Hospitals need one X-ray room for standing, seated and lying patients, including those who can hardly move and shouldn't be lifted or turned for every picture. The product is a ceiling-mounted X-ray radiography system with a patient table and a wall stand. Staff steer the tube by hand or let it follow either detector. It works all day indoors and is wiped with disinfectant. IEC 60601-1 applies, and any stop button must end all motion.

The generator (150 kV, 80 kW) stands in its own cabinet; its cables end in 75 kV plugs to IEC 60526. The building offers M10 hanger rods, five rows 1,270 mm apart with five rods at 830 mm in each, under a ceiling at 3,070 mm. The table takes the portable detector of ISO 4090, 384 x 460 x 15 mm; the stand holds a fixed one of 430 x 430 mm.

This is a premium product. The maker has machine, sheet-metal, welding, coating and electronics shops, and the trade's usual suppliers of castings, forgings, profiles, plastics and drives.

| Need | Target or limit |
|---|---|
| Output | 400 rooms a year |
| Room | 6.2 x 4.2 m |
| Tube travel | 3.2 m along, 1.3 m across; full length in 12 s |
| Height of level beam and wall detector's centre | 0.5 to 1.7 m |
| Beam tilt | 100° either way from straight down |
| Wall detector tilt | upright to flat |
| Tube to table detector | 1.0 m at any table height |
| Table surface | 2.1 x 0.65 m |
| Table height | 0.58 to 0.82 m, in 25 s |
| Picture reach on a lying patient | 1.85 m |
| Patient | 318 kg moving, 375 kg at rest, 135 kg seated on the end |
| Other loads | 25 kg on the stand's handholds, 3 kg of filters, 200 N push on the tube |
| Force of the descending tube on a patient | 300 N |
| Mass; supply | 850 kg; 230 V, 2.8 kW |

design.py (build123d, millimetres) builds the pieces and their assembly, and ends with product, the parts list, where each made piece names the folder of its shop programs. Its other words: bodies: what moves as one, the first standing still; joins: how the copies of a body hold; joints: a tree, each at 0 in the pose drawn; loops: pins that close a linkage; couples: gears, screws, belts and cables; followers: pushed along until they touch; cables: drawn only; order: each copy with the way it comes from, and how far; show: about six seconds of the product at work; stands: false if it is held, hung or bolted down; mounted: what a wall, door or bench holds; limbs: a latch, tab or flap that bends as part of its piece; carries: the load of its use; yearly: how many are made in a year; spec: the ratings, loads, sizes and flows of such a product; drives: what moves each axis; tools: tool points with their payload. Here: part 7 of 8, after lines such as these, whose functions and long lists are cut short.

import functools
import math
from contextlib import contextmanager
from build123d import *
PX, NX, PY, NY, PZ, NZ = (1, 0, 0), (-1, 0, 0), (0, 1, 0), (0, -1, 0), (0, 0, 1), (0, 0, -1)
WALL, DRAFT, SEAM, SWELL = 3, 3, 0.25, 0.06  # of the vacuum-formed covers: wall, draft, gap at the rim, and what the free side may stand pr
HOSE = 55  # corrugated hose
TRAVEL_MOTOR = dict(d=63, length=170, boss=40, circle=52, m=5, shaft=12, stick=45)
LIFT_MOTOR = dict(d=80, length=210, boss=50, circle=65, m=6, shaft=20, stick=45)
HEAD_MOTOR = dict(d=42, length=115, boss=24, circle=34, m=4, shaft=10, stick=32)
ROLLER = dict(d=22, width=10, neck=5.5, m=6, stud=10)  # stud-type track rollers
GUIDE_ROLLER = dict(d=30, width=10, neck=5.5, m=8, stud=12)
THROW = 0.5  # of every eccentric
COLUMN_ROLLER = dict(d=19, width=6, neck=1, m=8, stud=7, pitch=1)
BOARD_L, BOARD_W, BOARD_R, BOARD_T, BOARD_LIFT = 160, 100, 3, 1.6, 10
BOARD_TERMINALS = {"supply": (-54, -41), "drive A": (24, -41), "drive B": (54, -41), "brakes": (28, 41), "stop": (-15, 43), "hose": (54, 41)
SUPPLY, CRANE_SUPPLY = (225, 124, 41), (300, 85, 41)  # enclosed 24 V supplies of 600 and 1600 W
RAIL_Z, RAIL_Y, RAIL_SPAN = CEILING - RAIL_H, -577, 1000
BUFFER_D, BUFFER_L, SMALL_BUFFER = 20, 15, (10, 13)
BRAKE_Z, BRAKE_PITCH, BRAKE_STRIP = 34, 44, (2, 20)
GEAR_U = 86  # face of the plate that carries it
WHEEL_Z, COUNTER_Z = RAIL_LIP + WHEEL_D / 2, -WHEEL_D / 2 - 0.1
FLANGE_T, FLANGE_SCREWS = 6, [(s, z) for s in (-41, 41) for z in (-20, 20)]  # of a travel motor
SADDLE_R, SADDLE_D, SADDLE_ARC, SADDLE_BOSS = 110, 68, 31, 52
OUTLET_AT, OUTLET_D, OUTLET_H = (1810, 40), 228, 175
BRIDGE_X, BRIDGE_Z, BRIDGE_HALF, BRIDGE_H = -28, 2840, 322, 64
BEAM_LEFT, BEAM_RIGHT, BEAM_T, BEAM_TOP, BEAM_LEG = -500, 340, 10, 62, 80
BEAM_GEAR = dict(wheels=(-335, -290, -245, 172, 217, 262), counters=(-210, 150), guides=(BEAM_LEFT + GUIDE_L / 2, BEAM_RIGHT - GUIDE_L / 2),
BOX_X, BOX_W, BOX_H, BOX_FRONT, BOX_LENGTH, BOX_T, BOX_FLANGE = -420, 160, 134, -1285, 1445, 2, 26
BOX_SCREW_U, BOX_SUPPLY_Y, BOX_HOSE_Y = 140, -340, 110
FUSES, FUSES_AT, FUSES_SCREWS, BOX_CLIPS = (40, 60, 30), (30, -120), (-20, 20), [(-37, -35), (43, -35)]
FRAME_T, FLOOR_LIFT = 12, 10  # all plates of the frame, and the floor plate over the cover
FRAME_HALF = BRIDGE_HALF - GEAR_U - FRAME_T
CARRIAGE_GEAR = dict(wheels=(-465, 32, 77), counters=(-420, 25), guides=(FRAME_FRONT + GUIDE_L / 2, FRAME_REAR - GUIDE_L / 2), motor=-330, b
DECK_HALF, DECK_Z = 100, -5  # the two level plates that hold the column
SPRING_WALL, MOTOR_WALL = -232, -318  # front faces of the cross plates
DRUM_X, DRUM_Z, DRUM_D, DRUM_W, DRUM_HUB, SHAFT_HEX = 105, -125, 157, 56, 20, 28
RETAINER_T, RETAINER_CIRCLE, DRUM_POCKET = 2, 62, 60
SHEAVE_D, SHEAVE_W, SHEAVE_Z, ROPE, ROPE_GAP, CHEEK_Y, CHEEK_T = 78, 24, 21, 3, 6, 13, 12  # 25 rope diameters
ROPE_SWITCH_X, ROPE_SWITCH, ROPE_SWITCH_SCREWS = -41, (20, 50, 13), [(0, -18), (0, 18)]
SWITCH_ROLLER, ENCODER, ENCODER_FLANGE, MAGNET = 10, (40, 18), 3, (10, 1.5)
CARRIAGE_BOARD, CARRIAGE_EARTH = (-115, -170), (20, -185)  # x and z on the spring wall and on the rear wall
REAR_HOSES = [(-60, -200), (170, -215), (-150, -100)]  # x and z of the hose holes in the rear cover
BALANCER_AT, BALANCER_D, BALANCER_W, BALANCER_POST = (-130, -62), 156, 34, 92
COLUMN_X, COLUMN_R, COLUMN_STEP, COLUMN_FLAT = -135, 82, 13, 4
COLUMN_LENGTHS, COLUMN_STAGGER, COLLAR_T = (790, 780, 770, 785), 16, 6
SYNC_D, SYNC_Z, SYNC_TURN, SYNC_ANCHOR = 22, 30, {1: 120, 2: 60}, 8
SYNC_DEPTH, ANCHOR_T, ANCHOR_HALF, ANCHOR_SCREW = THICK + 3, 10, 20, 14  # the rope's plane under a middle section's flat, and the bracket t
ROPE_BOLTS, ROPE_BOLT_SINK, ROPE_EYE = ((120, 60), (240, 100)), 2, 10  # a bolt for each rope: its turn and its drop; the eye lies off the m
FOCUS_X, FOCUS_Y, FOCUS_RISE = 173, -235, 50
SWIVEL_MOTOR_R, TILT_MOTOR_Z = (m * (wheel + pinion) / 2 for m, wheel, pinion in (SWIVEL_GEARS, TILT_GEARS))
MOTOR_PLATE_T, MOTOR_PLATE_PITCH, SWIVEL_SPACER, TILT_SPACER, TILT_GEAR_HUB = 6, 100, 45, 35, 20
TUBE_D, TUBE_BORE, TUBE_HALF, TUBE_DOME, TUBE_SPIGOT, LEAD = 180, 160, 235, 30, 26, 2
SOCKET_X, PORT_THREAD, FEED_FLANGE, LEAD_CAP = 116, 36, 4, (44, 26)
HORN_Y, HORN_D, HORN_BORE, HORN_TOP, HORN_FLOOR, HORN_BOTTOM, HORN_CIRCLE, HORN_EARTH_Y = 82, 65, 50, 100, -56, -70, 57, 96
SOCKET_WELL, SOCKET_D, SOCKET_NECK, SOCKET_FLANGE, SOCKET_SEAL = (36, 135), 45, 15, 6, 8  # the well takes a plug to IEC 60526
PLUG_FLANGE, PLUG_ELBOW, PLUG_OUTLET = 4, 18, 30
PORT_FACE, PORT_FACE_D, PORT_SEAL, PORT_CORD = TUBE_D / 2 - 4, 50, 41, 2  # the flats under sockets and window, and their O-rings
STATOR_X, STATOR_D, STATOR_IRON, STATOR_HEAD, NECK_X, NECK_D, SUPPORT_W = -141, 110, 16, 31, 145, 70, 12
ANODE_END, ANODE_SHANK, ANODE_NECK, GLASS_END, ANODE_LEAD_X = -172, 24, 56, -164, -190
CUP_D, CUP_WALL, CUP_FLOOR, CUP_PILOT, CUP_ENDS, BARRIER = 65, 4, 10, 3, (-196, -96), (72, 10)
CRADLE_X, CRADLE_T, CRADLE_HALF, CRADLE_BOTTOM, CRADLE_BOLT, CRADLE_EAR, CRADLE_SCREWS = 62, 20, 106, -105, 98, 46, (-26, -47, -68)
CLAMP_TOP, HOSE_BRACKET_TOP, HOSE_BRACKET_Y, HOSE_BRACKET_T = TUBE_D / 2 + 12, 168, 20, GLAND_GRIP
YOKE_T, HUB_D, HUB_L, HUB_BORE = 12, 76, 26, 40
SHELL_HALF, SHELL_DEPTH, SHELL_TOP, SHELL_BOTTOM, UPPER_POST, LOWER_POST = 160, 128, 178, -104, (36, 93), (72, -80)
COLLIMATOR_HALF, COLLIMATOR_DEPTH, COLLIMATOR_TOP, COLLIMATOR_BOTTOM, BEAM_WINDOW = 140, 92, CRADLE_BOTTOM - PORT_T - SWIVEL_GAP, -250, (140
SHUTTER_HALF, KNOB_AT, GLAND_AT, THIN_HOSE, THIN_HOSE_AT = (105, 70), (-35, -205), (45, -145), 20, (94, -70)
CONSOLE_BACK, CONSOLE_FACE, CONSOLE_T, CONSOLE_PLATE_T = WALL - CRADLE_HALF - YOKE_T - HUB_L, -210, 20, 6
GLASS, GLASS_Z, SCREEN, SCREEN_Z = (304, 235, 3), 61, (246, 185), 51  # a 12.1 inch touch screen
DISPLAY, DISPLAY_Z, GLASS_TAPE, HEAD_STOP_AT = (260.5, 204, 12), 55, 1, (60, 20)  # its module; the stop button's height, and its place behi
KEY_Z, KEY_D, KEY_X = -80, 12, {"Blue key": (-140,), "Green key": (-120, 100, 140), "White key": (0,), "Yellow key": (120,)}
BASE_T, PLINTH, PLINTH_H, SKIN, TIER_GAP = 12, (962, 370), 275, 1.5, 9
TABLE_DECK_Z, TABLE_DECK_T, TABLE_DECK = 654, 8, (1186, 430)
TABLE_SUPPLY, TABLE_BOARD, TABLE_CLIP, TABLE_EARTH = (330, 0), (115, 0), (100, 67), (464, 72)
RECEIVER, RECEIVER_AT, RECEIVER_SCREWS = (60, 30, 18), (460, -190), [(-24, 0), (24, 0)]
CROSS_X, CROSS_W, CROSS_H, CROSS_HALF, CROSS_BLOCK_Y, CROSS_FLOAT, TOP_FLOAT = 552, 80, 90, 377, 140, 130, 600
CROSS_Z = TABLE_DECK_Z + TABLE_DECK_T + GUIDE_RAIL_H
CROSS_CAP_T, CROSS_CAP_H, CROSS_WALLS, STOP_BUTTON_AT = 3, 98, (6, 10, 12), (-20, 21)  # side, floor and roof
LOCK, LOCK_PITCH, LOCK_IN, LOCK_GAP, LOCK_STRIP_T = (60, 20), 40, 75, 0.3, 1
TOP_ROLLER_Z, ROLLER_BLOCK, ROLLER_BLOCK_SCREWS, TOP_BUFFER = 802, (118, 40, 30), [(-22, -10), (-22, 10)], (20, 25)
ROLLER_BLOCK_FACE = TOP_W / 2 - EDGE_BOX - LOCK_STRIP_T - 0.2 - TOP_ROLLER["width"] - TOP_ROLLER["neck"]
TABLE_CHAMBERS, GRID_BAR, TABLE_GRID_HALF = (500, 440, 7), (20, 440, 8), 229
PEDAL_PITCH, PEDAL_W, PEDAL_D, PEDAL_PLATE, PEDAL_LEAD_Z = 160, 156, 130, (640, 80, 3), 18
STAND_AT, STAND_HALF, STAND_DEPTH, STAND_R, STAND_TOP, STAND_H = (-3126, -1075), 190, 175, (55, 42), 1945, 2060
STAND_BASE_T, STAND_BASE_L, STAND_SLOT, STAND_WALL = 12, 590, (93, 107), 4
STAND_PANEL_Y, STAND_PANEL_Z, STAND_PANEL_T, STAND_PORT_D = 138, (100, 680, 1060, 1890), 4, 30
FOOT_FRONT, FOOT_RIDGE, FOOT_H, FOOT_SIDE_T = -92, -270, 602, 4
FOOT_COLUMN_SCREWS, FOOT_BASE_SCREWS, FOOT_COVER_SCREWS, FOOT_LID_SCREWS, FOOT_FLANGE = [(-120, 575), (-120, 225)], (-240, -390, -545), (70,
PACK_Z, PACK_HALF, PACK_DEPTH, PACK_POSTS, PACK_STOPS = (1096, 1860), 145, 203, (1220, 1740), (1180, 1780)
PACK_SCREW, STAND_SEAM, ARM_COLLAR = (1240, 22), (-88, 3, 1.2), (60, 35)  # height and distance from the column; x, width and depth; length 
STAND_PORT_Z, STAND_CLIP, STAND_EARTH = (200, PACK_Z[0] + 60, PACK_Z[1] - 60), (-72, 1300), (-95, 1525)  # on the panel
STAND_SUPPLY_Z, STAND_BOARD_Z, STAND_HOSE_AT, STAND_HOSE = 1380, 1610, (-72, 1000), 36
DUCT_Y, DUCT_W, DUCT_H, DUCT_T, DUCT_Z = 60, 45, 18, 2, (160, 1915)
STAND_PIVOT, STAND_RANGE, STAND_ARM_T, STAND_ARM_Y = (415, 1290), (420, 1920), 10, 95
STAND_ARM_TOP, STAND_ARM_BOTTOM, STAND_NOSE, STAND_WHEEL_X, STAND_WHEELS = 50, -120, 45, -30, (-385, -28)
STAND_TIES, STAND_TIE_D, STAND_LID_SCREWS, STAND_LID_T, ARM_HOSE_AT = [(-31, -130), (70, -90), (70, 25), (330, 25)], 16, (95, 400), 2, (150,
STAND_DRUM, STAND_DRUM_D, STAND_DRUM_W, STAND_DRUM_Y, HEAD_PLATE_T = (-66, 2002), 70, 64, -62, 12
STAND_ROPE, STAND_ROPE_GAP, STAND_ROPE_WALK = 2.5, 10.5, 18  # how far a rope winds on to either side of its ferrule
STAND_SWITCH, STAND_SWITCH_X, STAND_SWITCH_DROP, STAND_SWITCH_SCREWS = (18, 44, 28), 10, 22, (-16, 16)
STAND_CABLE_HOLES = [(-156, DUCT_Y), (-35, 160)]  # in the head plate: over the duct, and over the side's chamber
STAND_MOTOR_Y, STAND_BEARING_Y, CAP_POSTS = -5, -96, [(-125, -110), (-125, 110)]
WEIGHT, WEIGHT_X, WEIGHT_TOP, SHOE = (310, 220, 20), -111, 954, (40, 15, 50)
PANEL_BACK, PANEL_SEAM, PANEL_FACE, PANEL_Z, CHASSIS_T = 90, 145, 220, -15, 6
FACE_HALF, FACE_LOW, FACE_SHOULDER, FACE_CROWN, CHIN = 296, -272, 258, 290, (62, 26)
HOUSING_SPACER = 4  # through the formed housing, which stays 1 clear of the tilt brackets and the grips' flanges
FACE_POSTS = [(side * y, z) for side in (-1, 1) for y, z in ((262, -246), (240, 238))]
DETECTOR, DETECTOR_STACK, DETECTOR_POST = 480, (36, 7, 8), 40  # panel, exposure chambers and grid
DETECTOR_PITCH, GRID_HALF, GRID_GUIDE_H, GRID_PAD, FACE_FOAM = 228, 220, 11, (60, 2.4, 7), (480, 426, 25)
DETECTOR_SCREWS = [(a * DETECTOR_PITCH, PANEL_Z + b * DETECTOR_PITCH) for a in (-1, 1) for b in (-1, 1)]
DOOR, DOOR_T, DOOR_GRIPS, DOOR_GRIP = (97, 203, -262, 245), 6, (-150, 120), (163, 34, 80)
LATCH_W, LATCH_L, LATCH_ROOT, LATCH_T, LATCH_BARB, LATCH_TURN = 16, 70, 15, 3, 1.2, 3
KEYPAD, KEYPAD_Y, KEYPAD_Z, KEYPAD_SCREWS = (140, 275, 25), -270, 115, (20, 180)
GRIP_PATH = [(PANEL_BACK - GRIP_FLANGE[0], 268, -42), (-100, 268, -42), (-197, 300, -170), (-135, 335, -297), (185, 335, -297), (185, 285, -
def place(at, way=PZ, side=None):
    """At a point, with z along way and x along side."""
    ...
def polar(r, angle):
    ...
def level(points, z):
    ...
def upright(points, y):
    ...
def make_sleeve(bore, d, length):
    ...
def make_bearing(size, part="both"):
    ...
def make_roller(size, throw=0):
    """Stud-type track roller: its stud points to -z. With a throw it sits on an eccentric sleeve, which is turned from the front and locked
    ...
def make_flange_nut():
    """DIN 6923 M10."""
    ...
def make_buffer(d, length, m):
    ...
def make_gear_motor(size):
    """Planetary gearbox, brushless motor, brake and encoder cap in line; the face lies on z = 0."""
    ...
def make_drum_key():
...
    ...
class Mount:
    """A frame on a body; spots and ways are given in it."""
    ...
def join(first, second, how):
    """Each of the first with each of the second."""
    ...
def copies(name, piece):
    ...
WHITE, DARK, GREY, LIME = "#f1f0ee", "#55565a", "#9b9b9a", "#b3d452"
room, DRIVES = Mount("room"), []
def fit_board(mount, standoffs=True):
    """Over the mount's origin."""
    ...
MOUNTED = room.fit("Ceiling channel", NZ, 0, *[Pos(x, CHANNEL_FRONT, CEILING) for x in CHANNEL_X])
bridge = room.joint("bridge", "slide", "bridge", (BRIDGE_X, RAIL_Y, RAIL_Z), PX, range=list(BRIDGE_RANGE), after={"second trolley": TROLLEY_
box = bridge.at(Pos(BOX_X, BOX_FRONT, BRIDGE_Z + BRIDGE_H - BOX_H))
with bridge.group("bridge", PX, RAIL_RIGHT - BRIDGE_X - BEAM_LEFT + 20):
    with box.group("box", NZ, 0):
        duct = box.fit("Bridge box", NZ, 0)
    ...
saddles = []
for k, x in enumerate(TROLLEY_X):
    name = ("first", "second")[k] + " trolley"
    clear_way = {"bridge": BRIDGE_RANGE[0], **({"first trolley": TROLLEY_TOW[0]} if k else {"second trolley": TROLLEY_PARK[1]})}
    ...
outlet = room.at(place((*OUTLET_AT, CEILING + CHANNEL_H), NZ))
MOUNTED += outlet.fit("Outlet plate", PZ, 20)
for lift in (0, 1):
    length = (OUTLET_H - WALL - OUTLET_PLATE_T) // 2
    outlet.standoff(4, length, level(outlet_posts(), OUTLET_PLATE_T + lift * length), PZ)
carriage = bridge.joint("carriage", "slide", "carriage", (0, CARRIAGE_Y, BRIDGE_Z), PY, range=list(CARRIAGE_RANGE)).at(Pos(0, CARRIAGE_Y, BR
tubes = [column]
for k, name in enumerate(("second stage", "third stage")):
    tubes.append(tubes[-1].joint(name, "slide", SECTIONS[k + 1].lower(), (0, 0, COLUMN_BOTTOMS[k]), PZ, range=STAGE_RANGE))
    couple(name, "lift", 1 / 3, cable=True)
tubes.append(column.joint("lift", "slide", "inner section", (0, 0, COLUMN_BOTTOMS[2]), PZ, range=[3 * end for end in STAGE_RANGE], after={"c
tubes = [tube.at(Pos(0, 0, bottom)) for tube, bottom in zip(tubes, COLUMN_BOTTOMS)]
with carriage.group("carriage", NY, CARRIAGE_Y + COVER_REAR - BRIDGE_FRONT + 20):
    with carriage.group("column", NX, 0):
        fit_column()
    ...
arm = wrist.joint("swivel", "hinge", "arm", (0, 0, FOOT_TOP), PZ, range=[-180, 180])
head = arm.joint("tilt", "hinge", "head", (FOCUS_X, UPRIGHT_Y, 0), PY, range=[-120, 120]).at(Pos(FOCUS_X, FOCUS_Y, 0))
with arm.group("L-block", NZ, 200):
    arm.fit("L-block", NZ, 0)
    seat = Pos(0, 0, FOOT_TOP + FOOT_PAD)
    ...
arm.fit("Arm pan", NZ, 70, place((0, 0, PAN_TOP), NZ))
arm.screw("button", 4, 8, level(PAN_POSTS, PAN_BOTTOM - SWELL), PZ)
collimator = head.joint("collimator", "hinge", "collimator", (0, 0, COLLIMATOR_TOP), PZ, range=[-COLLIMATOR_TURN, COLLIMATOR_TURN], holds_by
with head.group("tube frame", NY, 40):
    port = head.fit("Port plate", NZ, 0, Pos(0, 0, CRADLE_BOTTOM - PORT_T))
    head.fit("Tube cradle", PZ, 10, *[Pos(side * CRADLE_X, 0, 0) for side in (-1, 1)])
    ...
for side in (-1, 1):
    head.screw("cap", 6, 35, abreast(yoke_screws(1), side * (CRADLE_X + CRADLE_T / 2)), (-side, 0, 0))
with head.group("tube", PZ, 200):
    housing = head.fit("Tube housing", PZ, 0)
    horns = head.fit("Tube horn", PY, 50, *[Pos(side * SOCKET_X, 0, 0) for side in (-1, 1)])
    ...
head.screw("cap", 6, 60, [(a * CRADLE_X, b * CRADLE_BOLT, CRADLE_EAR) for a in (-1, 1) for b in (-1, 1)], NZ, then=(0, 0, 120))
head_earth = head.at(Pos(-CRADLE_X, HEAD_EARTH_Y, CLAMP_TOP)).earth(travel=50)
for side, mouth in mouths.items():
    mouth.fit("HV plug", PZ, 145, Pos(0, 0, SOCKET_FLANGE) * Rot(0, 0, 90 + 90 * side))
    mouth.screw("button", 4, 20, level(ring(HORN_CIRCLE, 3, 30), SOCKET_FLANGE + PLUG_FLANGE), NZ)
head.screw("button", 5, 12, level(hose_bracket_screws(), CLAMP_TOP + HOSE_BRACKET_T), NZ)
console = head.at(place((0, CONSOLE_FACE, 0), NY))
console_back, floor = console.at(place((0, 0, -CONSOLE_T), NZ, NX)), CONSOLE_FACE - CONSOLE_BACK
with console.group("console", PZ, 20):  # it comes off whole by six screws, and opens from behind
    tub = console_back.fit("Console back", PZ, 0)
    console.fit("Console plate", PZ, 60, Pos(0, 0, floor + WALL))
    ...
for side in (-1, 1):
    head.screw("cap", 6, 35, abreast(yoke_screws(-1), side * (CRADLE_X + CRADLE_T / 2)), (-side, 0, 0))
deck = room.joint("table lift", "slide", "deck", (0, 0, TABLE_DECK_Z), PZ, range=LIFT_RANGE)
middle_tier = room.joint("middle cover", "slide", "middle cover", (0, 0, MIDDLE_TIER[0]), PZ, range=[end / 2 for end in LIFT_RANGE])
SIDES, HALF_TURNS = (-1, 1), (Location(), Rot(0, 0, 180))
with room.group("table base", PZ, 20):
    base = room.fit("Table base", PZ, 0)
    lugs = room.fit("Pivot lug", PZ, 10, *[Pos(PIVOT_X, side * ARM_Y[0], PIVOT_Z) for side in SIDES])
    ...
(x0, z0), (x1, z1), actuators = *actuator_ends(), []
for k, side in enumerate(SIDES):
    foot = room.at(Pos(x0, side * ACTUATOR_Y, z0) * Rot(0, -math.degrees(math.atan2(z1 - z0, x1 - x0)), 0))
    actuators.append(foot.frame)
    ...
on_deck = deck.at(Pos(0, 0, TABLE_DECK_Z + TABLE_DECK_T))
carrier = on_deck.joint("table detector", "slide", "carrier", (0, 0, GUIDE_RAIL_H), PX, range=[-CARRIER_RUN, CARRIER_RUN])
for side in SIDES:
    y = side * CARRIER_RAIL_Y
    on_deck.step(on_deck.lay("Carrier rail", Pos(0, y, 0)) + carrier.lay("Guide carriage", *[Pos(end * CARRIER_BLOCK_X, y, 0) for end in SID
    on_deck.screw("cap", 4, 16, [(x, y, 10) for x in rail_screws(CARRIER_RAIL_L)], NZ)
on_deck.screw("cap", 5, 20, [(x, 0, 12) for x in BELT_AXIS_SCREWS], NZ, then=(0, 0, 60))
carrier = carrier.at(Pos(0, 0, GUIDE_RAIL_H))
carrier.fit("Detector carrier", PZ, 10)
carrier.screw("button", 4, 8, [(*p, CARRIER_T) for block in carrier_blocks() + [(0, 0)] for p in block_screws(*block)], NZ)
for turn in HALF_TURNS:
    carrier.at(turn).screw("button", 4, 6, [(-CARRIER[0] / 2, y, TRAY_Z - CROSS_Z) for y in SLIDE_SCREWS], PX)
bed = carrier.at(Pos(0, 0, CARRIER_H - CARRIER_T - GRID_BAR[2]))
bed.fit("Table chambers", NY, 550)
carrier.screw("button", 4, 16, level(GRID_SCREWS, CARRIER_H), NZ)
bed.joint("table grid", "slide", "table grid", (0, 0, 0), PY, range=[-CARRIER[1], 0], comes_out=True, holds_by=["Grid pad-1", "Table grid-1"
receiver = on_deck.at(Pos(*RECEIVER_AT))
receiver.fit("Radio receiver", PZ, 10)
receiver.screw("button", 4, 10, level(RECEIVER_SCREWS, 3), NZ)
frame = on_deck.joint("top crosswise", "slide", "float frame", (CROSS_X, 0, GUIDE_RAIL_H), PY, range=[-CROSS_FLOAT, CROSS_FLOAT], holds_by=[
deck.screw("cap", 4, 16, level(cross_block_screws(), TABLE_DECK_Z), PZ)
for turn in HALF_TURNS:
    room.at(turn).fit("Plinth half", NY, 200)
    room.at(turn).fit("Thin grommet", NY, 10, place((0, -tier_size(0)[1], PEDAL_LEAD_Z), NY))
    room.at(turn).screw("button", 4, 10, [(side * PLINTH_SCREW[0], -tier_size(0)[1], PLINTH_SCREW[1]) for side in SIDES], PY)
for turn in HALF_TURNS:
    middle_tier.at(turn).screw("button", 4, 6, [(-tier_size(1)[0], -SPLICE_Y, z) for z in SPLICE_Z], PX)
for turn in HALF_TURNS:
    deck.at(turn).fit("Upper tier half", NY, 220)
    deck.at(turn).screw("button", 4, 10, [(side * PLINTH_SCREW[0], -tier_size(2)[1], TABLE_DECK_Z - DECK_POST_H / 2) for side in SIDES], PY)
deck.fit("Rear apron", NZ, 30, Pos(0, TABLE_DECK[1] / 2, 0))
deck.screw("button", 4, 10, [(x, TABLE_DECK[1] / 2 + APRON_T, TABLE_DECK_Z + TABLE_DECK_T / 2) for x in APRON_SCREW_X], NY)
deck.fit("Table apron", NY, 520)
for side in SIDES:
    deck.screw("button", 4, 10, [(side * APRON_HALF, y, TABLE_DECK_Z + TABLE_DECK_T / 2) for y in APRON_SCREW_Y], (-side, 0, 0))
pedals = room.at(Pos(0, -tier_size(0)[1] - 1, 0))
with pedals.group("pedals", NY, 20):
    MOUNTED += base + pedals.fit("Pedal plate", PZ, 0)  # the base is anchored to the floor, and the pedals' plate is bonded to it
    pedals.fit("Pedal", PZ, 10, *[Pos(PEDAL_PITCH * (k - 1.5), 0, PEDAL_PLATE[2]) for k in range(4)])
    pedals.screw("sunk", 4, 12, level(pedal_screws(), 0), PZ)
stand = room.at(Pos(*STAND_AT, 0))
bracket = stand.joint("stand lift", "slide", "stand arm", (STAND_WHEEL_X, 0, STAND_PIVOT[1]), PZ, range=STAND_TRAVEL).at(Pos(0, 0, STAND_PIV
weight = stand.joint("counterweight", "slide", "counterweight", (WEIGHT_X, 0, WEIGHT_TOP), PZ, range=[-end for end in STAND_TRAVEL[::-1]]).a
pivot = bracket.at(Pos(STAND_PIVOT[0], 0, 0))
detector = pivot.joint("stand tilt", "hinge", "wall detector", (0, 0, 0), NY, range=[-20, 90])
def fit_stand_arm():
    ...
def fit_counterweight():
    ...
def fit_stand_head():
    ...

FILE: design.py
with stand.group("stand", PZ, 20):
    MOUNTED += stand.fit("Stand base", PZ, 0)
    stand.fit("Rail buffer", PZ, 14, *[Pos(*p, STAND_BASE_T) for p in stand_buffers()])
    stand.fit("Near stand side", PZ, 20)
    stand.fit("Far stand side", PZ, 10)
    stand.fit("Stand strip", PZ, 10)
    stand.screw("sunk", 6, 30, level(stand_ports(), 0), PZ)
    with weight.group("counterweight", PZ, STAND_TOP - WEIGHT_TOP + WEIGHT[1] + 10):
        fit_counterweight()
    with bracket.group("stand arm", PZ, STAND_TOP - STAND_PIVOT[1] + 420):
        fit_stand_arm()
    with stand.group("stand head", PZ, 40):
        fit_stand_head()
    stand.screw("sunk", 6, 30, level(stand_ports(), STAND_TOP + HEAD_PLATE_T), NZ)
    stand.standoff(4, STAND_H - WALL - STAND_TOP - HEAD_PLATE_T, level(CAP_POSTS, STAND_TOP + HEAD_PLATE_T), PZ)
    stand.fit("Stand cap", PZ, 120, Pos(0, 0, STAND_TOP))
    stand.screw("button", 4, 10, level(CAP_POSTS, STAND_H + SWELL), NZ)
    join(stand.fit("Stand hose gland", PY, 10, place((STAND_HOSE_AT[0], STAND_HALF, STAND_HOSE_AT[1]), PY)), ["Far stand side-1"], "snap")
    back = stand.at(place((-STAND_DEPTH - STAND_PANEL_T, 0, 0), NX, NY))
    with back.group("stand panel", PZ, 20):
        join(stand.fit("Stand panel", NX, 0, Pos(-STAND_DEPTH, 0, 0)), stand.fit("Stand duct", PX, 10, Pos(DUCT_H - STAND_DEPTH, DUCT_Y, DUCT_Z[0]) * Rot(0, 0, 90)), "weld")
        back.fit("Port grommet", PZ, 10, *[Pos(-DUCT_Y, z, 0) for z in STAND_PORT_Z])
        stand_cord = back.at(Pos(*STAND_CLIP, 0)).cord_clip(6)
        stand_earth = back.at(Pos(*STAND_EARTH, 0)).earth(6)
        back.fit("Power supply", PZ, 10, Pos(0, STAND_SUPPLY_Z, 0) * Rot(0, 0, 90))
        back.screw("button", 4, 8, level(stand_supply_holes(), -STAND_PANEL_T), PZ)
        fit_board(back.at(Pos(0, STAND_BOARD_Z, 0)))
        back.fit("Pack block", PZ, 10, *[Pos(0, PACK_SCREW[0], 0) * turn for turn in HALF_TURNS])
        back.screw("button", 4, 10, level(pack_block_screws(), -STAND_PANEL_T), PZ)
    back.screw("button", 4, 8, level(stand_panel_screws(STAND_PANEL_Z), 0), NZ)
    back.screw("cap", 4, 8, level(stand_panel_screws(PACK_STOPS), 0), NZ)  # their heads locate the pack's rim
    for lift in (0, (PACK_DEPTH - WALL) // 2):
        back.standoff(4, (PACK_DEPTH - WALL) // 2, [(0, z, lift) for z in PACK_POSTS], PZ)
    back.fit("Stand pack", PZ, 180)
    back.screw("button", 4, 10, [(0, z, PACK_DEPTH + SWELL) for z in PACK_POSTS], NZ)
    for spot, way in map(pack_screw, SIDES):
        back.screw("button", 4, 10, [spot], way)
    for side in SIDES:
        y = side * (STAND_HALF + FOOT_SIDE_T)
        stand.fit("Foot side", (0, side, 0), 10, Pos(0, max(y, -STAND_HALF), 0))
        stand.screw("button", 5, 10, upright(FOOT_COLUMN_SCREWS, y), (0, -side, 0))
        stand.screw("button", 5, 16, [(x, y, STAND_BASE_T / 2) for x in FOOT_BASE_SCREWS], (0, -side, 0))
    for name, spot, screws in (("Foot back", foot_slope(), FOOT_COVER_SCREWS), ("Foot lid", place((FOOT_RIDGE, 0, FOOT_H), NZ), FOOT_LID_SCREWS)):
        cover = stand.at(spot)
        with cover.group(name.lower(), NZ, 40):
            sheet = cover.fit(name, NZ, 0)
            for side in SIDES:
                cover.clinch(sheet, [(x, side * (STAND_HALF - 2), FOOT_FLANGE - 9) for x in screws], (0, -side, 0))
    for side in SIDES:
        stand.screw("button", 4, 8, upright(foot_cover_screws(), side * (STAND_HALF + FOOT_SIDE_T)), (0, -side, 0))

panel_ = detector.at(Pos(HOUSING_SPACER - WALL, 0, 0))
flat = panel_.at(place((PANEL_BACK + WALL, 0, 0), PX))
with detector.group("detector housing", PX, 20):
    panel_.fit("Detector housing", PX, 0, place((PANEL_SEAM, 0, 0), NX, NY))
    flat.fit("Detector chassis", PZ, 60)
    flat.fit("Housing spacer", NZ, 10, *[Pos(*p, -HOUSING_SPACER) for p in housing_screws()[8]])
    for side, name in zip(SIDES, ("Near grip", "Far grip")):
        with detector.group(name.lower(), NX, 20):
            join(detector.fit("Grip flange", NX, 0, Pos(PANEL_BACK, side * GRIP_PATH[0][1], 0)), detector.fit(name, NX, 10), "weld")
    flat.screw("cap", 8, 20, level(housing_screws()[8][4:], CHASSIS_T), NZ)
    panel_.fit("Keypad", NX, 10, Pos(PANEL_BACK - SWELL, KEYPAD_Y, KEYPAD_Z))
    flat.screw("cap", 4, 20, [(KEYPAD_Y, z, CHASSIS_T) for z in KEYPAD_SCREWS], NZ)
flat.screw("cap", 8, 25, level(housing_screws()[8][:4], CHASSIS_T), NZ)
flat.standoff(4, DETECTOR_POST, level(DETECTOR_SCREWS, CHASSIS_T), PZ)
for k, name in enumerate(("Flat panel", "Exposure chambers")):
    flat.fit(name, PZ, 20, Pos(0, 0, CHASSIS_T + DETECTOR_POST + sum(DETECTOR_STACK[:k])))
grid_bed = flat.at(Pos(0, 0, CHASSIS_T + DETECTOR_POST + sum(DETECTOR_STACK[:2])))
for turn in HALF_TURNS:
    guide = grid_bed.at(Pos(0, PANEL_Z, 0) * turn)
    with guide.group("grid guide", PZ, 10):
        rail = guide.fit("Grid guide", PZ, 0)
        join(guide.fit("Grid pad", NY, 10, *[Pos(x, GRID_HALF + GRID_PAD[1] - 0.4, 0.5) for x in (-150, 150)]), rail, "glue")
grid_bed.screw("sunk", 4, 60, level(DETECTOR_SCREWS, GRID_GUIDE_H), NZ)
with flat.group("detector face", PZ, 130):
    face = panel_.fit("Detector face", PX, 0, place((PANEL_SEAM, 0, 0), PX))
    join(flat.fit("Face post", NZ, 80, *[Pos(*p, CHASSIS_T) for p in FACE_POSTS]) + flat.fit("Face foam", NZ, 80, Pos(0, PANEL_Z, PANEL_FACE - PANEL_BACK - 2 * WALL)), face, "glue")
flat.screw("sunk", 4, 20, level(FACE_POSTS, -WALL), PZ)
door = panel_.at(Pos(0, -FACE_HALF, 0)).joint("grid", "slide", "grid", (grid_x(), 0, PANEL_Z), PY, range=[-FACE_HALF - GRID_HALF - 20, 0], comes_out=True, holds_by=["Grid pad-5", "Stand grid-1"],
                                              after={"latch": LATCH_TURN})
latch = door.at(place((DOOR[1], 0, PANEL_Z), NY))
with door.group("grid", NY, FACE_HALF + GRID_HALF + 20):
    grid_bed.at(body="grid").fit("Stand grid", NY, 0)
    plate = door.fit("Grid door", NY, 10)
    join(door.fit("Door grip", NY, 10, *[place((DOOR_GRIP[0], -DOOR_T, z), NY) for z in DOOR_GRIPS]) + latch.fit("Door latch", PZ, 20), plate, "glue")
    door.screw("sunk", 4, 16, [(grid_x() + DETECTOR_STACK[2] / 2, -DOOR_T, z) for z in DOOR_GRIPS], PY)

# ---- hoses, ropes and leads
CABLES = []


def cable(d, finish, *through):
    CABLES.append({"d": d, "finish": finish, "through": list(through)})


def lead(*through, d=7):
    cable(d, "black rubber", *through)


def earth_wire(*through):
    cable(3.5, "#9bb52e plastic", *through)


def hose(d, *through):
    """A corrugated hose; gives the way that leads take through it."""
    cable(d, WHITE + " plastic", *through)
    return list(through)


def backward(through):
    return [[body, at, [-v for v in way]] for body, at, way in through[::-1]]


def over(saddle):
    """The hose through a saddle, from right to left."""
    return [saddle.via((x, 0, z - SADDLE_R), (-z, 0, x)) for x, z in (polar(SADDLE_R, 90 + turn) for turn in (-SADDLE_ARC, 0, SADDLE_ARC))]


def into_cover(k, way=NZ):
    """Hose k through its fitting in the carriage's back."""
    return [carriage.at(rear_hose_place(*REAR_HOSES[k])).via((0, 0, z), way) for z in (25, -15)]


on_first, on_second = room.at(body="first trolley"), room.at(body="second trolley")
HOSE_PLANE = saddles[0].point(0, 0, 0)[1]
main_hose = hose(HOSE, outlet.via((0, 0, 0), PZ), outlet.via((0, 0, OUTLET_H), PZ), room.via((1800, 0, 2420), (-0.08, -0.15, -1)), on_second.via((1545, HOSE_PLANE, 2035), NX), on_second.via((1290, HOSE_PLANE, 2400), (-0.3, 0, 1)), *over(saddles[1]),
      on_second.via((905, HOSE_PLANE, 2480), (-0.35, 0, -1)), on_first.via((715, HOSE_PLANE, 2270), NX), on_first.via((610, HOSE_PLANE, 2500), (-0.3, 0, 1)), *over(saddles[0])[:2],
      bridge.via((375, -110, 2600), (0, 0.3, -1)), carriage.via((345, -170, -620), (0, 0.2, -1)), carriage.via((325, 20, -830), PY), carriage.via((290, 270, -520), (-0.1, 0.4, 1)),
      carriage.via((235, 350, -290), (-0.5, 0, 1)), *into_cover(1))

head_hose = hose(HOSE, *into_cover(2, PZ)[::-1], carriage.via((-95, 345, -110), (0.7, 0.7, 0)), carriage.via((70, 385, -140), (1, -0.2, -0.2)), carriage.via((262, 255, -200), (0.7, -0.7, -0.15)),
      carriage.via((328, 40, -240), (0.1, -1, -0.1)), carriage.via((358, -240, -290), (0, -0.4, -1)),
      Mount("second section").via((360, -45, 2080), (0, 0.05, -1)), Mount("inner section").via((205, -5, 1820), (-1, 0.1, -0.25)), Mount("inner section").via((-20, 20, 1850), (-1, 0, 0.4)),
      head.via((-185, -20, 312), (0, -1, 0)), head.via((0, 0, SHELL_TOP + 20), (0.1, 0, -1)), head.via((0, 0, HOSE_BRACKET_TOP - 5), NZ))
box_hose = hose(HOSE, box.via((0, BOX_HOSE_Y - BOX_FRONT, 10), NZ), bridge.via((-455, 235, 2440), (0.1, 0.35, -1)), carriage.via((-290, 190, -560), (1, 0.4, 0)), carriage.via((-215, 380, -560), (0, 1, 0.2)),
      carriage.via((-215, 540, -330), (0.2, 0, 1)),
      *into_cover(0))
thin_hose = hose(THIN_HOSE, head.via((SHELL_HALF - 10, *THIN_HOSE_AT), PX), head.via((250, 95, -108), (1, 0, -0.3)), head.via((292, 70, -140), (0, -1, -0.3)), collimator.via((COLLIMATOR_HALF + 50, *GLAND_AT), NX), collimator.via((SHUTTER_HALF[0], *GLAND_AT), NX))
arm_hose = hose(STAND_HOSE, bracket.via((*ARM_HOSE_AT, STAND_ARM_BOTTOM + 10), NZ), bracket.via((135, 0, -350), (-0.15, 0.3, -1)), stand.via((55, 185, 670), (-0.4, 0.55, -1)),
      stand.via((-70, 245, 570), NX), stand.via((-205, 250, 730), PZ), stand.via((-130, 262, 950), (0.6, 0, 1)),
      stand.via((STAND_HOSE_AT[0], STAND_HALF + 20, STAND_HOSE_AT[1]), NY), stand.via((STAND_HOSE_AT[0], STAND_HALF - 25, STAND_HOSE_AT[1]), NY))
cable(2, "steel", carriage.via((BRIDGE_HALF - GEAR_U + BALANCER_POST + 17, BALANCER_AT[0] - 40, BALANCER_AT[1] - 67), NZ), carriage.via((355, -225, -265), NZ))
for y, (turn, drop) in zip((ROPE_GAP, -ROPE_GAP), ROPE_BOLTS):  # main rope and safety rope, each 8 times as strong as the load; their eyes round the bolts, and their turns on the drum, are left out
    r, (angle, middle, _) = (SHEAVE_D - ROPE) / 2, rope_tangent()
    tangent = lambda x, z, r: carriage.via((x + polar(r, angle)[0], y, z + polar(r, angle)[1]), (polar(1, angle)[1], 0, -polar(1, angle)[0]))
    cable(ROPE, "steel", tubes[3].via((*polar(ROPE_EYE, turn), COLUMN_LENGTHS[3] - drop + 5), PZ), carriage.via((COLUMN_X, y, SHEAVE_Z), PZ), carriage.via((middle, y, SHEAVE_Z + r), PX),
          tangent(middle, SHEAVE_Z, r), tangent(DRUM_X, DRUM_Z, (DRUM_D + ROPE) / 2), carriage.at(body="drum").via((DRUM_X + (DRUM_D + ROPE) / 2, y, DRUM_Z), NZ))
for y in stand_ropes():  # their eyes round the arm's tie, and all but half a turn on the drum, are left out
    (x, z), r = STAND_DRUM, STAND_DRUM_D / 2
    cable(STAND_ROPE, "steel", bracket.via((x + r, y - STAND_ROPE_WALK * 2 / 3, STAND_TIES[0][1] + STAND_TIE_D / 2), PZ), stand.via((x + r, y - STAND_ROPE_WALK * 2 / 3, z), PZ), stand.at(body="stand drum").via((x, y, z + r), NX),
          stand.via((x - r, y + STAND_ROPE_WALK / 3, z), NZ), weight.via((WEIGHT[2] / 2, y + STAND_ROPE_WALK, -22), NZ))
for k, turn in SYNC_TURN.items():  # round a sheave in each middle section, from the section outside it to the one inside
    rise = lambda n, side, z: tubes[n].via((*on_flat(k, turn, side, SYNC_DEPTH), z), (0, 0, math.copysign(1, side)))
    nipple = FRAME_T if k == 1 else ANCHOR_T / 2 - SYNC_ANCHOR  # on the column plate, or on the bracket
    cable(1.5, "steel", rise(k - 1, -SYNC_D / 2, COLUMN_LENGTHS[k - 1] + nipple), rise(k, -SYNC_D / 2, SYNC_Z), tubes[k].via((*on_flat(k, turn, 0, SYNC_DEPTH), SYNC_Z - SYNC_D / 2), (*polar(1, turn + 90), 0)),
          rise(k, SYNC_D / 2, SYNC_Z), rise(k + 1, SYNC_D / 2, COLUMN_LENGTHS[k + 1] - SYNC_ANCHOR))

# leads of the crane
on_board = carriage.at(place((CARRIAGE_BOARD[0], SPRING_WALL - BOARD_LIFT - BOARD_T, CARRIAGE_BOARD[1]), NY))
terminal = lambda mount, k, way=PZ: mount.via((*BOARD_TERMINALS[k], 14), way)


def from_board(k, x):
    """From plug k of the carriage's board to the hose fittings; x keeps the leads apart."""
    return backward([carriage.via((x - 4, 106, -200), NY), carriage.via((max(x, -44) + 12, 0, -150), (0, -1, 0.3)), carriage.via((2 * x + 10, SPRING_WALL + 6, -75), NY),
                     carriage.via((2 * x - 10, SPRING_WALL - 60, -115), NZ), terminal(on_board, k, NZ)])


from_cabinet, to_box = main_hose, backward(box_hose)
cabinet_to_head = [*from_cabinet, carriage.via((130, 145, -170), (-1, 0, 0.8)), carriage.via((-90, 145, -100), NX), *head_hose]
board_to_head = lambda k, x: [*from_board(k, x), carriage.via((-100, 145, -155), (-1, 0, 1)), *head_hose]
supply_end, mouth = BOX_SUPPLY_Y - BOX_FRONT + CRANE_SUPPLY[0] / 2 - 8, BOX_HOSE_Y - BOX_FRONT
cabinet_to_box, in_box = [*from_cabinet, carriage.via((55, 140, -210), NX)], box_board.at(Pos(0, 0, BOARD_LIFT + BOARD_T))
lead(*cabinet_to_box, *to_box, box.via((-12, mouth - 55, 50), NY), box_cords[0], box.via((-24, supply_end, 26), NY), d=9)  # mains
lead(box.via((24, supply_end, 26), PY), fuses.via((0, -FUSES[1] / 2, 18), PY), d=12)  # 2 x 16 mm2 to the fuses, and from each of them 2 x 4 mm2 to a board
lead(*from_board("supply", -44), *to_box, box.via((12, mouth - 55, 50), NY), *backward(box_cords[1:]), fuses.via((0, FUSES[1] / 2, 12), NY), d=9)
lead(fuses.via((0, -15, FUSES[2]), PZ), box.via((25, supply_end - 20, 75), NY), box.via((40, 420, 70), NY), terminal(in_box, "supply", NZ), d=9)
lead(*cabinet_to_box, *to_box, box.via((-20, mouth - 90, 80), NY), box.via((-40, 400, 70), NY), terminal(in_box, "link", NZ), d=8)  # the links of both boards to the cabinet
lead(*from_cabinet, carriage.via((55, 150, -225), NX), *backward(from_board("link", -64)), d=8)
earth_wire(box.via((0, supply_end, 20.5), PY), box.via((-8, supply_end + 45, 8), (-0.6, 1, -0.2)), box_earth)
earth_wire(*from_cabinet, carriage.via((90, 128, -195), NX), carriage_earth)
earth_wire(*cabinet_to_head, head.via((-15, -40, 125), (-0.5, -1, -0.6)), head_earth)
earth_wire(*cabinet_to_head, head.via((-30, 70, 115), (-0.5, 1, -0.6)), head.via((-78, 98, 70), NZ), head.via((-77, 98, HORN_BOTTOM + 2), NZ), tube_earth)
front_u, rear_u = RAIL_Y - RAIL_SPAN / 2 + GEAR_U + BEAM_T, RAIL_Y + RAIL_SPAN / 2 - GEAR_U - BEAM_T
lead(terminal(in_box, "drive A"), box.via((10, 560, 100), (0, 1, 1)), bridge.via((BEAM_GEAR["motor"], front_u + FLANGE_T + TRAVEL_MOTOR["length"], RAIL_Z + WHEEL_Z), NY))
lead(terminal(in_box, "brakes"), box.via((-20, 600, 100), PY), box.via((30, 980, 165), PZ), bridge.via((-250, rear_u - 30, RAIL_Z + 20), PX),
     bridge.via((BEAM_GEAR["brake"], rear_u, RAIL_Z + BRAKE_Z), PY), d=5)
lead(terminal(on_board, "drive A"), carriage.via((-90, MOTOR_WALL + 6, -135), NY), carriage.via((20, -520, -125), (0.5, -1, 0)), carriage.via((DRUM_X, MOTOR_WALL - LIFT_MOTOR["length"], DRUM_Z), PY), d=8)
lead(terminal(on_board, "drive B"), carriage.via((-15, -285, -40), PZ), carriage.via((FLANGE_T + TRAVEL_MOTOR["length"] - FRAME_HALF, CARRIAGE_GEAR["motor"], WHEEL_Z), NX))
lead(terminal(on_board, "brakes"), carriage.via((0, -280, -30), (1, 0, 1)), carriage.via((FRAME_HALF, CARRIAGE_GEAR["brake"], BRAKE_Z), PX), d=5)
lead(terminal(on_board, "stop"), carriage.via((-90, -270, -20), PZ), carriage.via((-50, -200, 20), PY), carriage.via((ROPE_SWITCH_X, -ROPE_SWITCH[1] / 2, DECK_Z + FRAME_T + 8), PY), d=5)
lead(*from_board("controls", -58), carriage.via((-35, 130, -160), (1, 0, 1)), carriage.via((DRUM_X - ENCODER[0] / 2, DECK_HALF + FRAME_T + RETAINER_T + 10, DRUM_Z), PX), d=5)  # drum encoder
in_support = lambda x, bore: head.via((x, *polar((TUBE_BORE / 2 - LEAD + bore / 2) / 2, -60)), (math.copysign(1, x), 0, 0))
to_insert = {-1: [in_support(STATOR_X - 4, STATOR_D), in_support(ANODE_END - 7, CUP_D), head.via((ANODE_LEAD_X - 3, 14, -48), (0, -1, 0.3)), head.via((ANODE_LEAD_X, 0, -CUP_D / 2), PZ), head.via((ANODE_END - CUP_FLOOR - 2, 0, -7), (0.3, 0, 1))],
             1: [in_support(NECK_X, NECK_D), head.via((189, 15, -48), (0, -0.3, 1)), head.via((189, 0, -12), PZ)]}
for side in (-1, 1):  # anode and cathode: to their plugs, and from each socket's tip on through the oil
    lead(*cabinet_to_head, head.via((side * 14, 42, 124), (0.3 * side, 1, 0)), mouths[side].via((-side * PLUG_OUTLET, 0, SOCKET_FLANGE + PLUG_ELBOW), (side, 0, 0)), d=14)
    lead(mouths[side].via((0, -12, SOCKET_FLANGE - SOCKET_WELL[1] - 6), (0, -1, -0.3)), *to_insert[side], d=4)
through_yoke = lambda side: [head.via((0, side * 80, 80), (0, side * 0.5, -1)), head.via((0, side * 98, 20), NZ), head.via((0, side * (CRADLE_HALF + YOKE_T), 4), (0, side, 0))]
to_head, to_controls = board_to_head("hose", -34), board_to_head("controls", -73)
for source, x, d in ((to_controls, -6, 7), (cabinet_to_head, 6, 6)):  # the console's supply and bus, and its Ethernet to the workstation
    lead(*source, *through_yoke(-1), console.via((x, 10, -GLASS[2] - DISPLAY[2]), PZ), d=d)
lead(*board_to_head("stop", -54), *through_yoke(-1), console.via((-25, 15, -42), (-1, 0.5, 0)), console_back.at(head_stop_place()).via((0, 0, -30), PZ), d=5)
lead(console.via((0, -HUB_BORE / 2, floor - 8), PY), console.via((0, -10, -45), PZ), console.via((0, -10, -GLASS[2] - DISPLAY[2]), PZ), d=3)  # force sensor
lead(*to_head, *through_yoke(1), arm.via((FOCUS_X, -35, 4), PY), arm.via((FOCUS_X, 75, 10), (0, 1, 0.6)), arm.via((FOCUS_X, 92, TILT_MOTOR_Z - 8), PZ))
lead(*to_head, head.via((9, 80, 80), (0, 0.5, -1)), head.via((9, 98, 20), NZ), head.via((6, CRADLE_HALF + YOKE_T, -6), PY), arm.via((FOCUS_X, -35, -6), PY), arm.via((150, 0, 15), (-0.3, 0.3, 1)),
     arm.via((146, 10, 80), PZ), arm.via((134, 16, 101), NX), arm.at(swivel_motor_place()).via((0, 0, SWIVEL_SPACER + MOTOR_PLATE_T + HEAD_MOTOR["length"]), NZ), d=6)
lead(*cabinet_to_head, head.via((-25, -42, 128), (-1, -0.6, -0.2)), head.via((-74, -38, 114), (-0.4, 1, -0.3)), head.via((LEAD_CAP[0] / 2 - SOCKET_X, 0, PORT_FACE + FEED_FLANGE + 15), NX),
     head.via((-SOCKET_X, 0, PORT_FACE + FEED_FLANGE + 8), (-1, 0, -1)))  # stator and thermal switch
lead(head.via((-SOCKET_X, 0, PORT_FACE - 5.5), NZ), head.via((-SOCKET_X, 0, STATOR_D / 2 - 5), NZ), d=4)
lead(*to_controls, head.via((30, 70, 115), (0.5, 1, -0.6)), head.via((78, 98, 70), NZ), head.via((77, 98, HORN_BOTTOM), NZ), head.via((SOCKET_X, 94, HORN_BOTTOM - 12), PX), *thin_hose)  # collimator and dose meter
for x in sum(KEY_X.values(), ()):  # each key to the display's controller
    lead(console.via((x, KEY_Z, -CONSOLE_T - 3), NZ), console.via((0.85 * x, KEY_Z + 25, -36), PY), console.via((0.75 * x, -30, -GLASS[2] - DISPLAY[2]), PZ), d=3)

# leads of the table
on_board, bay = room.at(Pos(*TABLE_BOARD, BASE_T + BOARD_LIFT + BOARD_T)), TABLE_SUPPLY[0] + SUPPLY[0] / 2 - 8
lead(room.via((-20, 60, 0), PZ), room.via((25, 76, 21), PX), table_cord, room.via((bay - 20, 80, 24), PX), room.via((bay + 30, 55, 36), NY), room.via((bay, 25, 36), NX), d=9)
earth_wire(room.via((bay, 10, 33.5), PX), room.via((TABLE_EARTH[0], 25, 20), (0, 1, -0.5)), table_earth)
lead(room.via((bay, -25, 36), PX), room.via((bay + 30, -55, 36), NY), room.via((bay - 20, -80, 30), NX), room.via((130, -75, 50), NX), terminal(on_board, "supply", NZ), d=9)
lead(room.via((-20, 40, 0), PZ), room.via((25, 42, 62), PX), terminal(on_board, "link", NZ), d=8)
for k, side in zip((1, 2), SIDES):
    lead(terminal(on_board, "drive " + "AB"[k - 1]), room.via((90, side * 10, 62), NX), room.via((-20, side * 10, 40), NX), room.via((-200, side * 10, 50), (-1, 0, 0.4)),
         (case := Mount(("near", "far")[k - 1] + " actuator", actuators[k - 1])).via((130, -side * 45, 0), (0.4, 0, 1)), case.via((215, -side * 45, 64), PX), case.via((245, -side * 20, 64), (0, side, 0)), case.via((215, 0, 64), NX))
lead(terminal(on_board, "switches"), room.via((185, -62, 55), (-0.5, -1, 0)), room.via((20, -90, 30), (-1, -1, 0)), room.via((0, -150, PEDAL_LEAD_Z), NY), pedals.via((0, -10, PEDAL_LEAD_Z), NY), d=6)
for x in (-PEDAL_PITCH, PEDAL_PITCH):  # from pedal to pedal
    lead(*[pedals.via((x + side * (PEDAL_PITCH - PEDAL_W) / 2, -20, 14), PX) for side in SIDES], d=5)
riser = [terminal(on_board, "hose"), room.via((330, 20, 130), (1, 0, 0.5)), middle_tier.via((440, 30, 330), PZ), deck.via((380, 62, TABLE_DECK_Z), PZ)]
lead(*riser, on_deck.via((365, 110, 14), PY), on_deck.via((315, 132, 13), NY))
lead(terminal(on_board, "controls"), room.via((120, 20, 70), PX), riser[1], middle_tier.via((440, -45, 330), PZ), deck.via((395, -60, TABLE_DECK_Z), PZ), on_deck.via((440, -110, 10), (0.4, -1, 0)),
     receiver.via((0, RECEIVER[1] / 2, 10), NY), d=6)
lead(room.via((-20, 25, 0), PZ), room.via((60, 30, 72), PX), riser[1], middle_tier.via((430, 55, 330), PZ), deck.via((340, 60, TABLE_DECK_Z), PZ), on_deck.via((410, 110, 10), (0.5, 1, 0)),
     on_deck.via((440, 220, 45), (0, 1, 0.6)), carrier.via((230, 305, 60), NX), bed.via((150, TABLE_CHAMBERS[1] / 2, -TABLE_CHAMBERS[2] / 2), NY), d=6)  # exposure chambers to the generator
lead(terminal(on_board, "brakes"), riser[1], middle_tier.via((440, -30, 330), PZ), deck.via((380, -62, TABLE_DECK_Z), PZ), on_deck.via((440, -50, 12), PX), on_deck.via((CROSS_X - 30, 0, 12), PX), d=6)
lead(terminal(on_board, "brakes"), riser[1], middle_tier.via((430, -60, 330), PZ), deck.via((340, -50, TABLE_DECK_Z), PZ), on_deck.via((250, -100, 10), NX), on_deck.via((-400, -100, 10), NX), on_deck.via((30 - CROSS_X, 0, 12), NX), d=6)
rolling = lambda x, end: [on_deck.via((x, -end * 30, 4), (0, -end, 0)), on_deck.via((x, -end * 140, 38), PZ), frame.via((x, -end * 30, CROSS_H / 2), (0, end, 0))]  # a loop that rolls as the top floats
lead(terminal(on_board, "stop"), riser[1], middle_tier.via((430, -70, 330), PZ), deck.via((330, -62, TABLE_DECK_Z), PZ), on_deck.via((250, -110, 10), NX), on_deck.via((-400, -110, 10), NX), on_deck.via((-480, 0, 4), (-1, 0.5, 0)),
     *rolling(-496, 1), frame.via((CROSS_W / 2 - CROSS_X, 0, CROSS_H / 2), NX), frame.via((-CROSS_X - 10, -100, 35), NY),
     frame.via((STOP_BUTTON_AT[0] - CROSS_X, 30 - CROSS_HALF - CROSS_CAP_T, STOP_BUTTON_AT[1]), NY), d=5)
for side in SIDES:
    for end in SIDES:
        lead(on_deck.via((side * (CROSS_X - 17), end * 16, 12), (-side, 0, 0)), *rolling(side * (496 + 7 * end), end), frame.via((side * 498, end * 160, 85), (0, end, 0.3)),
             *[frame.via((side * (CROSS_X - LOCK_IN), end * y, TOP_ROLLER_Z - CROSS_Z), (0, end, 0)) for y in (ROLLER_BLOCK_FACE - ROLLER_BLOCK[1], ROLLER_BLOCK_FACE)], d=4)

# leads of the stand
on_board, duct_x = back.at(Pos(0, STAND_BOARD_Z, BOARD_LIFT + BOARD_T)), DUCT_H / 2 - STAND_DEPTH
bay, ports = STAND_SUPPLY_Z + SUPPLY[0] / 2 - 8, STAND_PORT_Z
from_floor = lambda y: [stand.via((-280, y, 0), PZ), stand.via((-STAND_DEPTH, y, ports[0]), (1, 0, 0.6)), stand.via((duct_x, y, ports[0] + 60), PZ), stand.via((duct_x, y, ports[1] - 60), PZ),
                        stand.via((-STAND_DEPTH, y, ports[1]), (-1, 0, 0.6))]
lead(*from_floor(DUCT_Y + 4), back.via((-70, ports[1] + 50, 16), PY), stand_cord, back.via((-82, bay - 30, 24), PY), back.via((-60, bay + 35, 30), PX), back.via((-25, bay, 24), NY), d=9)
lead(*from_floor(DUCT_Y - 5), back.via((-50, ports[1] + 90, 60), PY), back.via((-46, STAND_BOARD_Z, 60), PY), terminal(on_board, "link", NZ), d=8)
earth_wire(back.via((-10, bay, 18.5), PY), back.via((-40, STAND_EARTH[1], 10), (-1, 0, -0.3)), stand_earth)
lead(back.via((25, bay, 24), PY), back.via((10, bay + 50, 60), PY), terminal(on_board, "supply", NZ), d=9)
lead(terminal(on_board, "drive A"), back.via((-60, ports[2] - 50, 50), PY), stand.via((-STAND_DEPTH, 60, ports[2]), (1, 0, 0.6)), stand.via((duct_x, 60, ports[2] + 60), PZ), stand.via((duct_x, 60, DUCT_Z[1]), PZ),
     stand.via((*STAND_CABLE_HOLES[0], STAND_TOP + HEAD_PLATE_T), PZ),
     stand.via((-135, 140, 1990), PY), stand.via((STAND_DRUM[0] - 8, STAND_MOTOR_Y + TRAVEL_MOTOR["length"] - 2, STAND_DRUM[1]), PX))
up_duct = lambda y: [back.via((-y, ports[2] - 50, 56), PY), stand.via((-STAND_DEPTH, y, ports[2]), (1, 0, 0.6)), stand.via((duct_x, y, ports[2] + 60), PZ), stand.via((duct_x, y, DUCT_Z[1]), PZ)]
switches = [stand.at(spot) for spot in stand_switch_places()]
for switch, end in zip(switches, SIDES):
    lead(terminal(on_board, "stop"), *up_duct(66), stand.via((-135, 50, STAND_TOP - 12), (1, -0.5, 0)), switch.via((0, end * (STAND_SWITCH[1] / 2 + 40), 12), (0, -end, 0)), switch.via((0, end * STAND_SWITCH[1] / 2, 12), (0, -end, 0)), d=4)
lead(terminal(on_board, "controls"), *up_duct(63), stand.via((-157, 63, STAND_TOP + HEAD_PLATE_T), PZ), stand.via((-148, 20, 1985), NY), stand.via((-146, -105, 1995), NY),
     stand.via((-120, -130, STAND_DRUM[1]), PX), stand.via((STAND_DRUM[0] - ENCODER[0] / 2, STAND_BEARING_Y - 23, STAND_DRUM[1]), PX), d=4)  # drum encoder
chamber = STAND_CABLE_HOLES[1]
to_arm = [back.via((-40, ports[2] - 70, 60), PY), stand.via((-STAND_DEPTH, 54, ports[2]), (1, 0, 0.6)), stand.via((duct_x, 54, ports[2] + 60), PZ), stand.via((duct_x, 54, DUCT_Z[1]), PZ), stand.via((-154, 56, STAND_TOP + HEAD_PLATE_T), PZ),
          stand.via((-118, 85, STAND_TOP + HEAD_PLATE_T + 8), (1, 0.6, -0.2)), stand.via((STAND_DRUM[0], 145, STAND_TOP + HEAD_PLATE_T + 6.5), (1, 0.6, 0)), stand.via((*chamber, STAND_TOP), NZ),
          stand.via((*chamber, STAND_HOSE_AT[1] + 100), NZ), stand.via((-46, 177, STAND_HOSE_AT[1] + 20), (-1, 0.3, -1)), stand.via((STAND_HOSE_AT[0], STAND_HALF - 13, STAND_HOSE_AT[1]), (-1, 1, 0)), *backward(arm_hose)[1:]]
lead(terminal(on_board, "drive B"), *to_arm, bracket.via((150, -45, -50), (0.5, -1, 0)), pivot.via((-220, 34 - STAND_ARM_Y, -38), PX))
from_cabinet = [*from_floor(DUCT_Y), back.via((-40, ports[1] + 90, 70), PY)]
to_panel = [*to_arm, bracket.via((300, 30, -80), PX), pivot.via((20, 0, -90), PX), panel_.via((PANEL_BACK, 0, -90), PX)]

for source, y, d in (([terminal(on_board, "controls")], -8, 7), (from_cabinet, 8, 6)):  # the flat panel's supply, and its Ethernet to the workstation
    lead(*source, *to_panel, panel_.via((PANEL_BACK + WALL + CHASSIS_T + DETECTOR_POST, y, -90), PX), d=d)
lead(*from_cabinet, *to_panel, panel_.via((PANEL_BACK + 30, 120, -90), PY), panel_.via((PANEL_BACK + 62, 268, -90), PX), panel_.via((grid_x() - 3, DETECTOR / 2, -90), NY), d=6)  # exposure chambers to the generator
for k, z in (("stop", -2), ("controls", 2)):  # the keypad's stop contacts, and its bus
    lead(terminal(on_board, k), *to_panel, panel_.via((PANEL_BACK + 30, -120, 20), NY), panel_.via((PANEL_BACK + WALL + CHASSIS_T, KEYPAD_Y, KEYPAD_Z + z), NX), d=4)


if __name__ == "__main__":
    assembly = Compound(children=[
        *copies("Ceiling channel", make_ceiling_channel()),  # Ceiling channel
        *copies("Slot nut", make_slot_nut()),  # Slot nut
        *copies("Ceiling rail", make_ceiling_rail()),  # Ceiling rail
        *copies("Rail splice", make_rail_splice()),  # Rail splice
        *copies("Rail extension", make_rail_extension()),  # Rail extension
        *copies("Rail strip", make_rail_strip()),  # Rail strip
        *copies("Rail rack", make_rack(rail_rack()[0])),  # Rail rack
        *copies("Rail clamp", make_rail_clamp()),  # Rail clamp
        *copies("Rail brake strip", make_rail_brake_strip()),  # Rail brake strip
        *copies("Rail cam", make_rail_cam()),  # Rail cam
        *copies("Bridge box", make_bridge_box()),  # Bridge box
        *copies("Box end", make_box_end()),  # Box end
        *copies("Clinch nut", make_clinch_nut()),  # Clinch nut
        *copies("Chain bracket", make_chain_bracket()),  # Chain bracket
        *copies("Board pillar", make_sleeve(3, 6, BOARD_LIFT)),  # Board pillar
        *copies("Axis board", make_axis_board()),  # Axis board
        *copies("Box cover", make_box_cover()),  # Box cover
        *copies("Crane supply", make_supply(CRANE_SUPPLY)),  # Crane supply
        *copies("Feed fuses", make_feed_fuses()),  # Feed fuses
        *copies("Earth tag", make_earth_tag()),  # Earth tag
        *copies("Toothed washer", make_toothed_washer()),  # Toothed washer
        *copies("Box lid", make_box_lid()),  # Box lid
        *copies("Hose gland", make_gland(HOSE)),  # Hose gland
        *copies("Drive beam", make_drive_beam()),  # Drive beam
        *copies("Wheel axle", make_wheel_axle()),  # Wheel axle
        *copies("Wheel", make_wheel()),  # Wheel
        *copies("Bearing 6000", make_bearing("6000")),  # Bearing 6000
        *copies("Circlip 10", make_circlip(10)),  # Circlip 10
        *copies("Eccentric axle", make_eccentric_axle()),  # Eccentric axle
        *copies("Guide block", make_guide_block()),  # Guide block
        *copies("Guide roller", make_roller(GUIDE_ROLLER)),  # Guide roller
        *copies("Motor flange", make_motor_flange()),  # Motor flange
        *copies("Travel motor", make_gear_motor(TRAVEL_MOTOR)),  # Travel motor
        *copies("Travel motor shaft", make_motor_shaft(TRAVEL_MOTOR)),  # Travel motor shaft
        *copies("Rack pinion", make_rack_pinion()),  # Rack pinion
        *copies("Brake beam", make_brake_beam()),  # Brake beam
        *copies("Rail brake", make_rail_brake()),  # Rail brake
        *copies("Bridge rail", make_bridge_rail()),  # Bridge rail
        *copies("Bridge strip", make_bridge_strip()),  # Bridge strip
        *copies("Bridge rack", make_rack(bridge_rack()[0])),  # Bridge rack
        *copies("Bridge brake strip", make_bridge_brake_strip()),  # Bridge brake strip
        *copies("Trolley plate", make_trolley_plate()),  # Trolley plate
        *copies("Track roller", make_roller(ROLLER)),  # Track roller
        *copies("Small buffer", make_buffer(*SMALL_BUFFER, 4)),  # Small buffer
        *copies("Hose hanger", make_hose_hanger()),  # Hose hanger
        *copies("Hanger nut", make_flange_nut()),  # Hanger nut
        *copies("Hose saddle", make_hose_saddle()),  # Hose saddle
        *copies("End stop", make_end_stop()),  # End stop
        *copies("Rail buffer", make_buffer(BUFFER_D, BUFFER_L, 6)),  # Rail buffer
        *copies("Outlet plate", make_outlet_plate()),  # Outlet plate
        *copies("Hose outlet", make_hose_outlet()),  # Hose outlet
        *copies("Inner section", make_inner_section()),  # Inner section
        *copies("Column roller", make_roller(COLUMN_ROLLER)),  # Column roller
        *copies("Eccentric column roller", make_roller(COLUMN_ROLLER, THROW)),  # Eccentric column roller
        *copies("Column plug", make_column_plug()),  # Column plug
        *copies("Third section", make_third_section()),  # Third section
        *copies("Guide bar", make_guide_bar()),  # Guide bar
        *copies("Sync sheave", make_sync_sheave()),  # Sync sheave
        *copies("Sync anchor", make_sync_anchor()),  # Sync anchor
        *copies("Access plug", make_access_plug()),  # Access plug
        *copies("Second section", make_second_section()),  # Second section
        *copies("Outer section", make_outer_section()),  # Outer section
        *copies("Outer collar", make_outer_collar()),  # Outer collar
        *copies("Second collar", make_second_collar()),  # Second collar
        *copies("Third collar", make_third_collar()),  # Third collar
        *copies("Stop pad", make_stop_pad()),  # Stop pad
        *copies("Floor plate", make_floor_plate()),  # Floor plate
        *copies("Column plate", make_column_plate()),  # Column plate
        *copies("Sheave cheek", make_sheave_cheek()),  # Sheave cheek
        *copies("Rope sheave", make_rope_sheave()),  # Rope sheave
        *copies("Bearing 608 outer ring", make_bearing("608", "outer")),  # Bearing 608 outer ring
        *copies("Bearing 608 inner ring", make_bearing("608", "inner")),  # Bearing 608 inner ring
        *copies("Rope switch", make_rope_switch()),  # Rope switch
        *copies("Drum encoder", make_drum_encoder()),  # Drum encoder
        *copies("Encoder magnet", make_sleeve(0, *MAGNET)),  # Encoder magnet
        *copies("Spring wall", make_spring_wall()),  # Spring wall
        *copies("Bearing 6005 outer ring", make_bearing("6005", "outer")),  # Bearing 6005 outer ring
        *copies("Bearing 6005 inner ring", make_bearing("6005", "inner")),  # Bearing 6005 inner ring
        *copies("Bearing retainer", make_bearing_retainer()),  # Bearing retainer
        *copies("Drum shaft", make_drum_shaft()),  # Drum shaft
        *copies("Shaft key", make_drum_key()),  # Shaft key
        *copies("Spring case", make_spring_case()),  # Spring case
        *copies("Spring roll", make_spring_arbor()),  # Spring roll
        *copies("Rope drum", make_rope_drum()),  # Rope drum
        *copies("Rear wall", make_rear_wall()),  # Rear wall
        *copies("Coupling", make_coupling()),  # Coupling
        *copies("Motor wall", make_motor_wall()),  # Motor wall
        *copies("Lift motor", make_gear_motor(LIFT_MOTOR)),  # Lift motor
        *copies("Lift motor shaft", make_motor_shaft(LIFT_MOTOR)),  # Lift motor shaft
        *copies("Left side plate", make_left_side_plate()),  # Left side plate
        *copies("Right side plate", make_right_side_plate()),  # Right side plate
        *copies("Cover spacer", make_sleeve(4.5, 10, FLOOR_LIFT)),  # Cover spacer
        *copies("Front carriage cover", make_front_carriage_cover()),  # Front carriage cover
        *copies("Rear carriage cover", make_rear_carriage_cover()),  # Rear carriage cover
        *copies("Balancer spacer", make_sleeve(9, 20, BALANCER_POST)),  # Balancer spacer
        *copies("Hose balancer", make_hose_balancer()),  # Hose balancer
        *copies("Left bridge cap", make_left_bridge_cap()),  # Left bridge cap
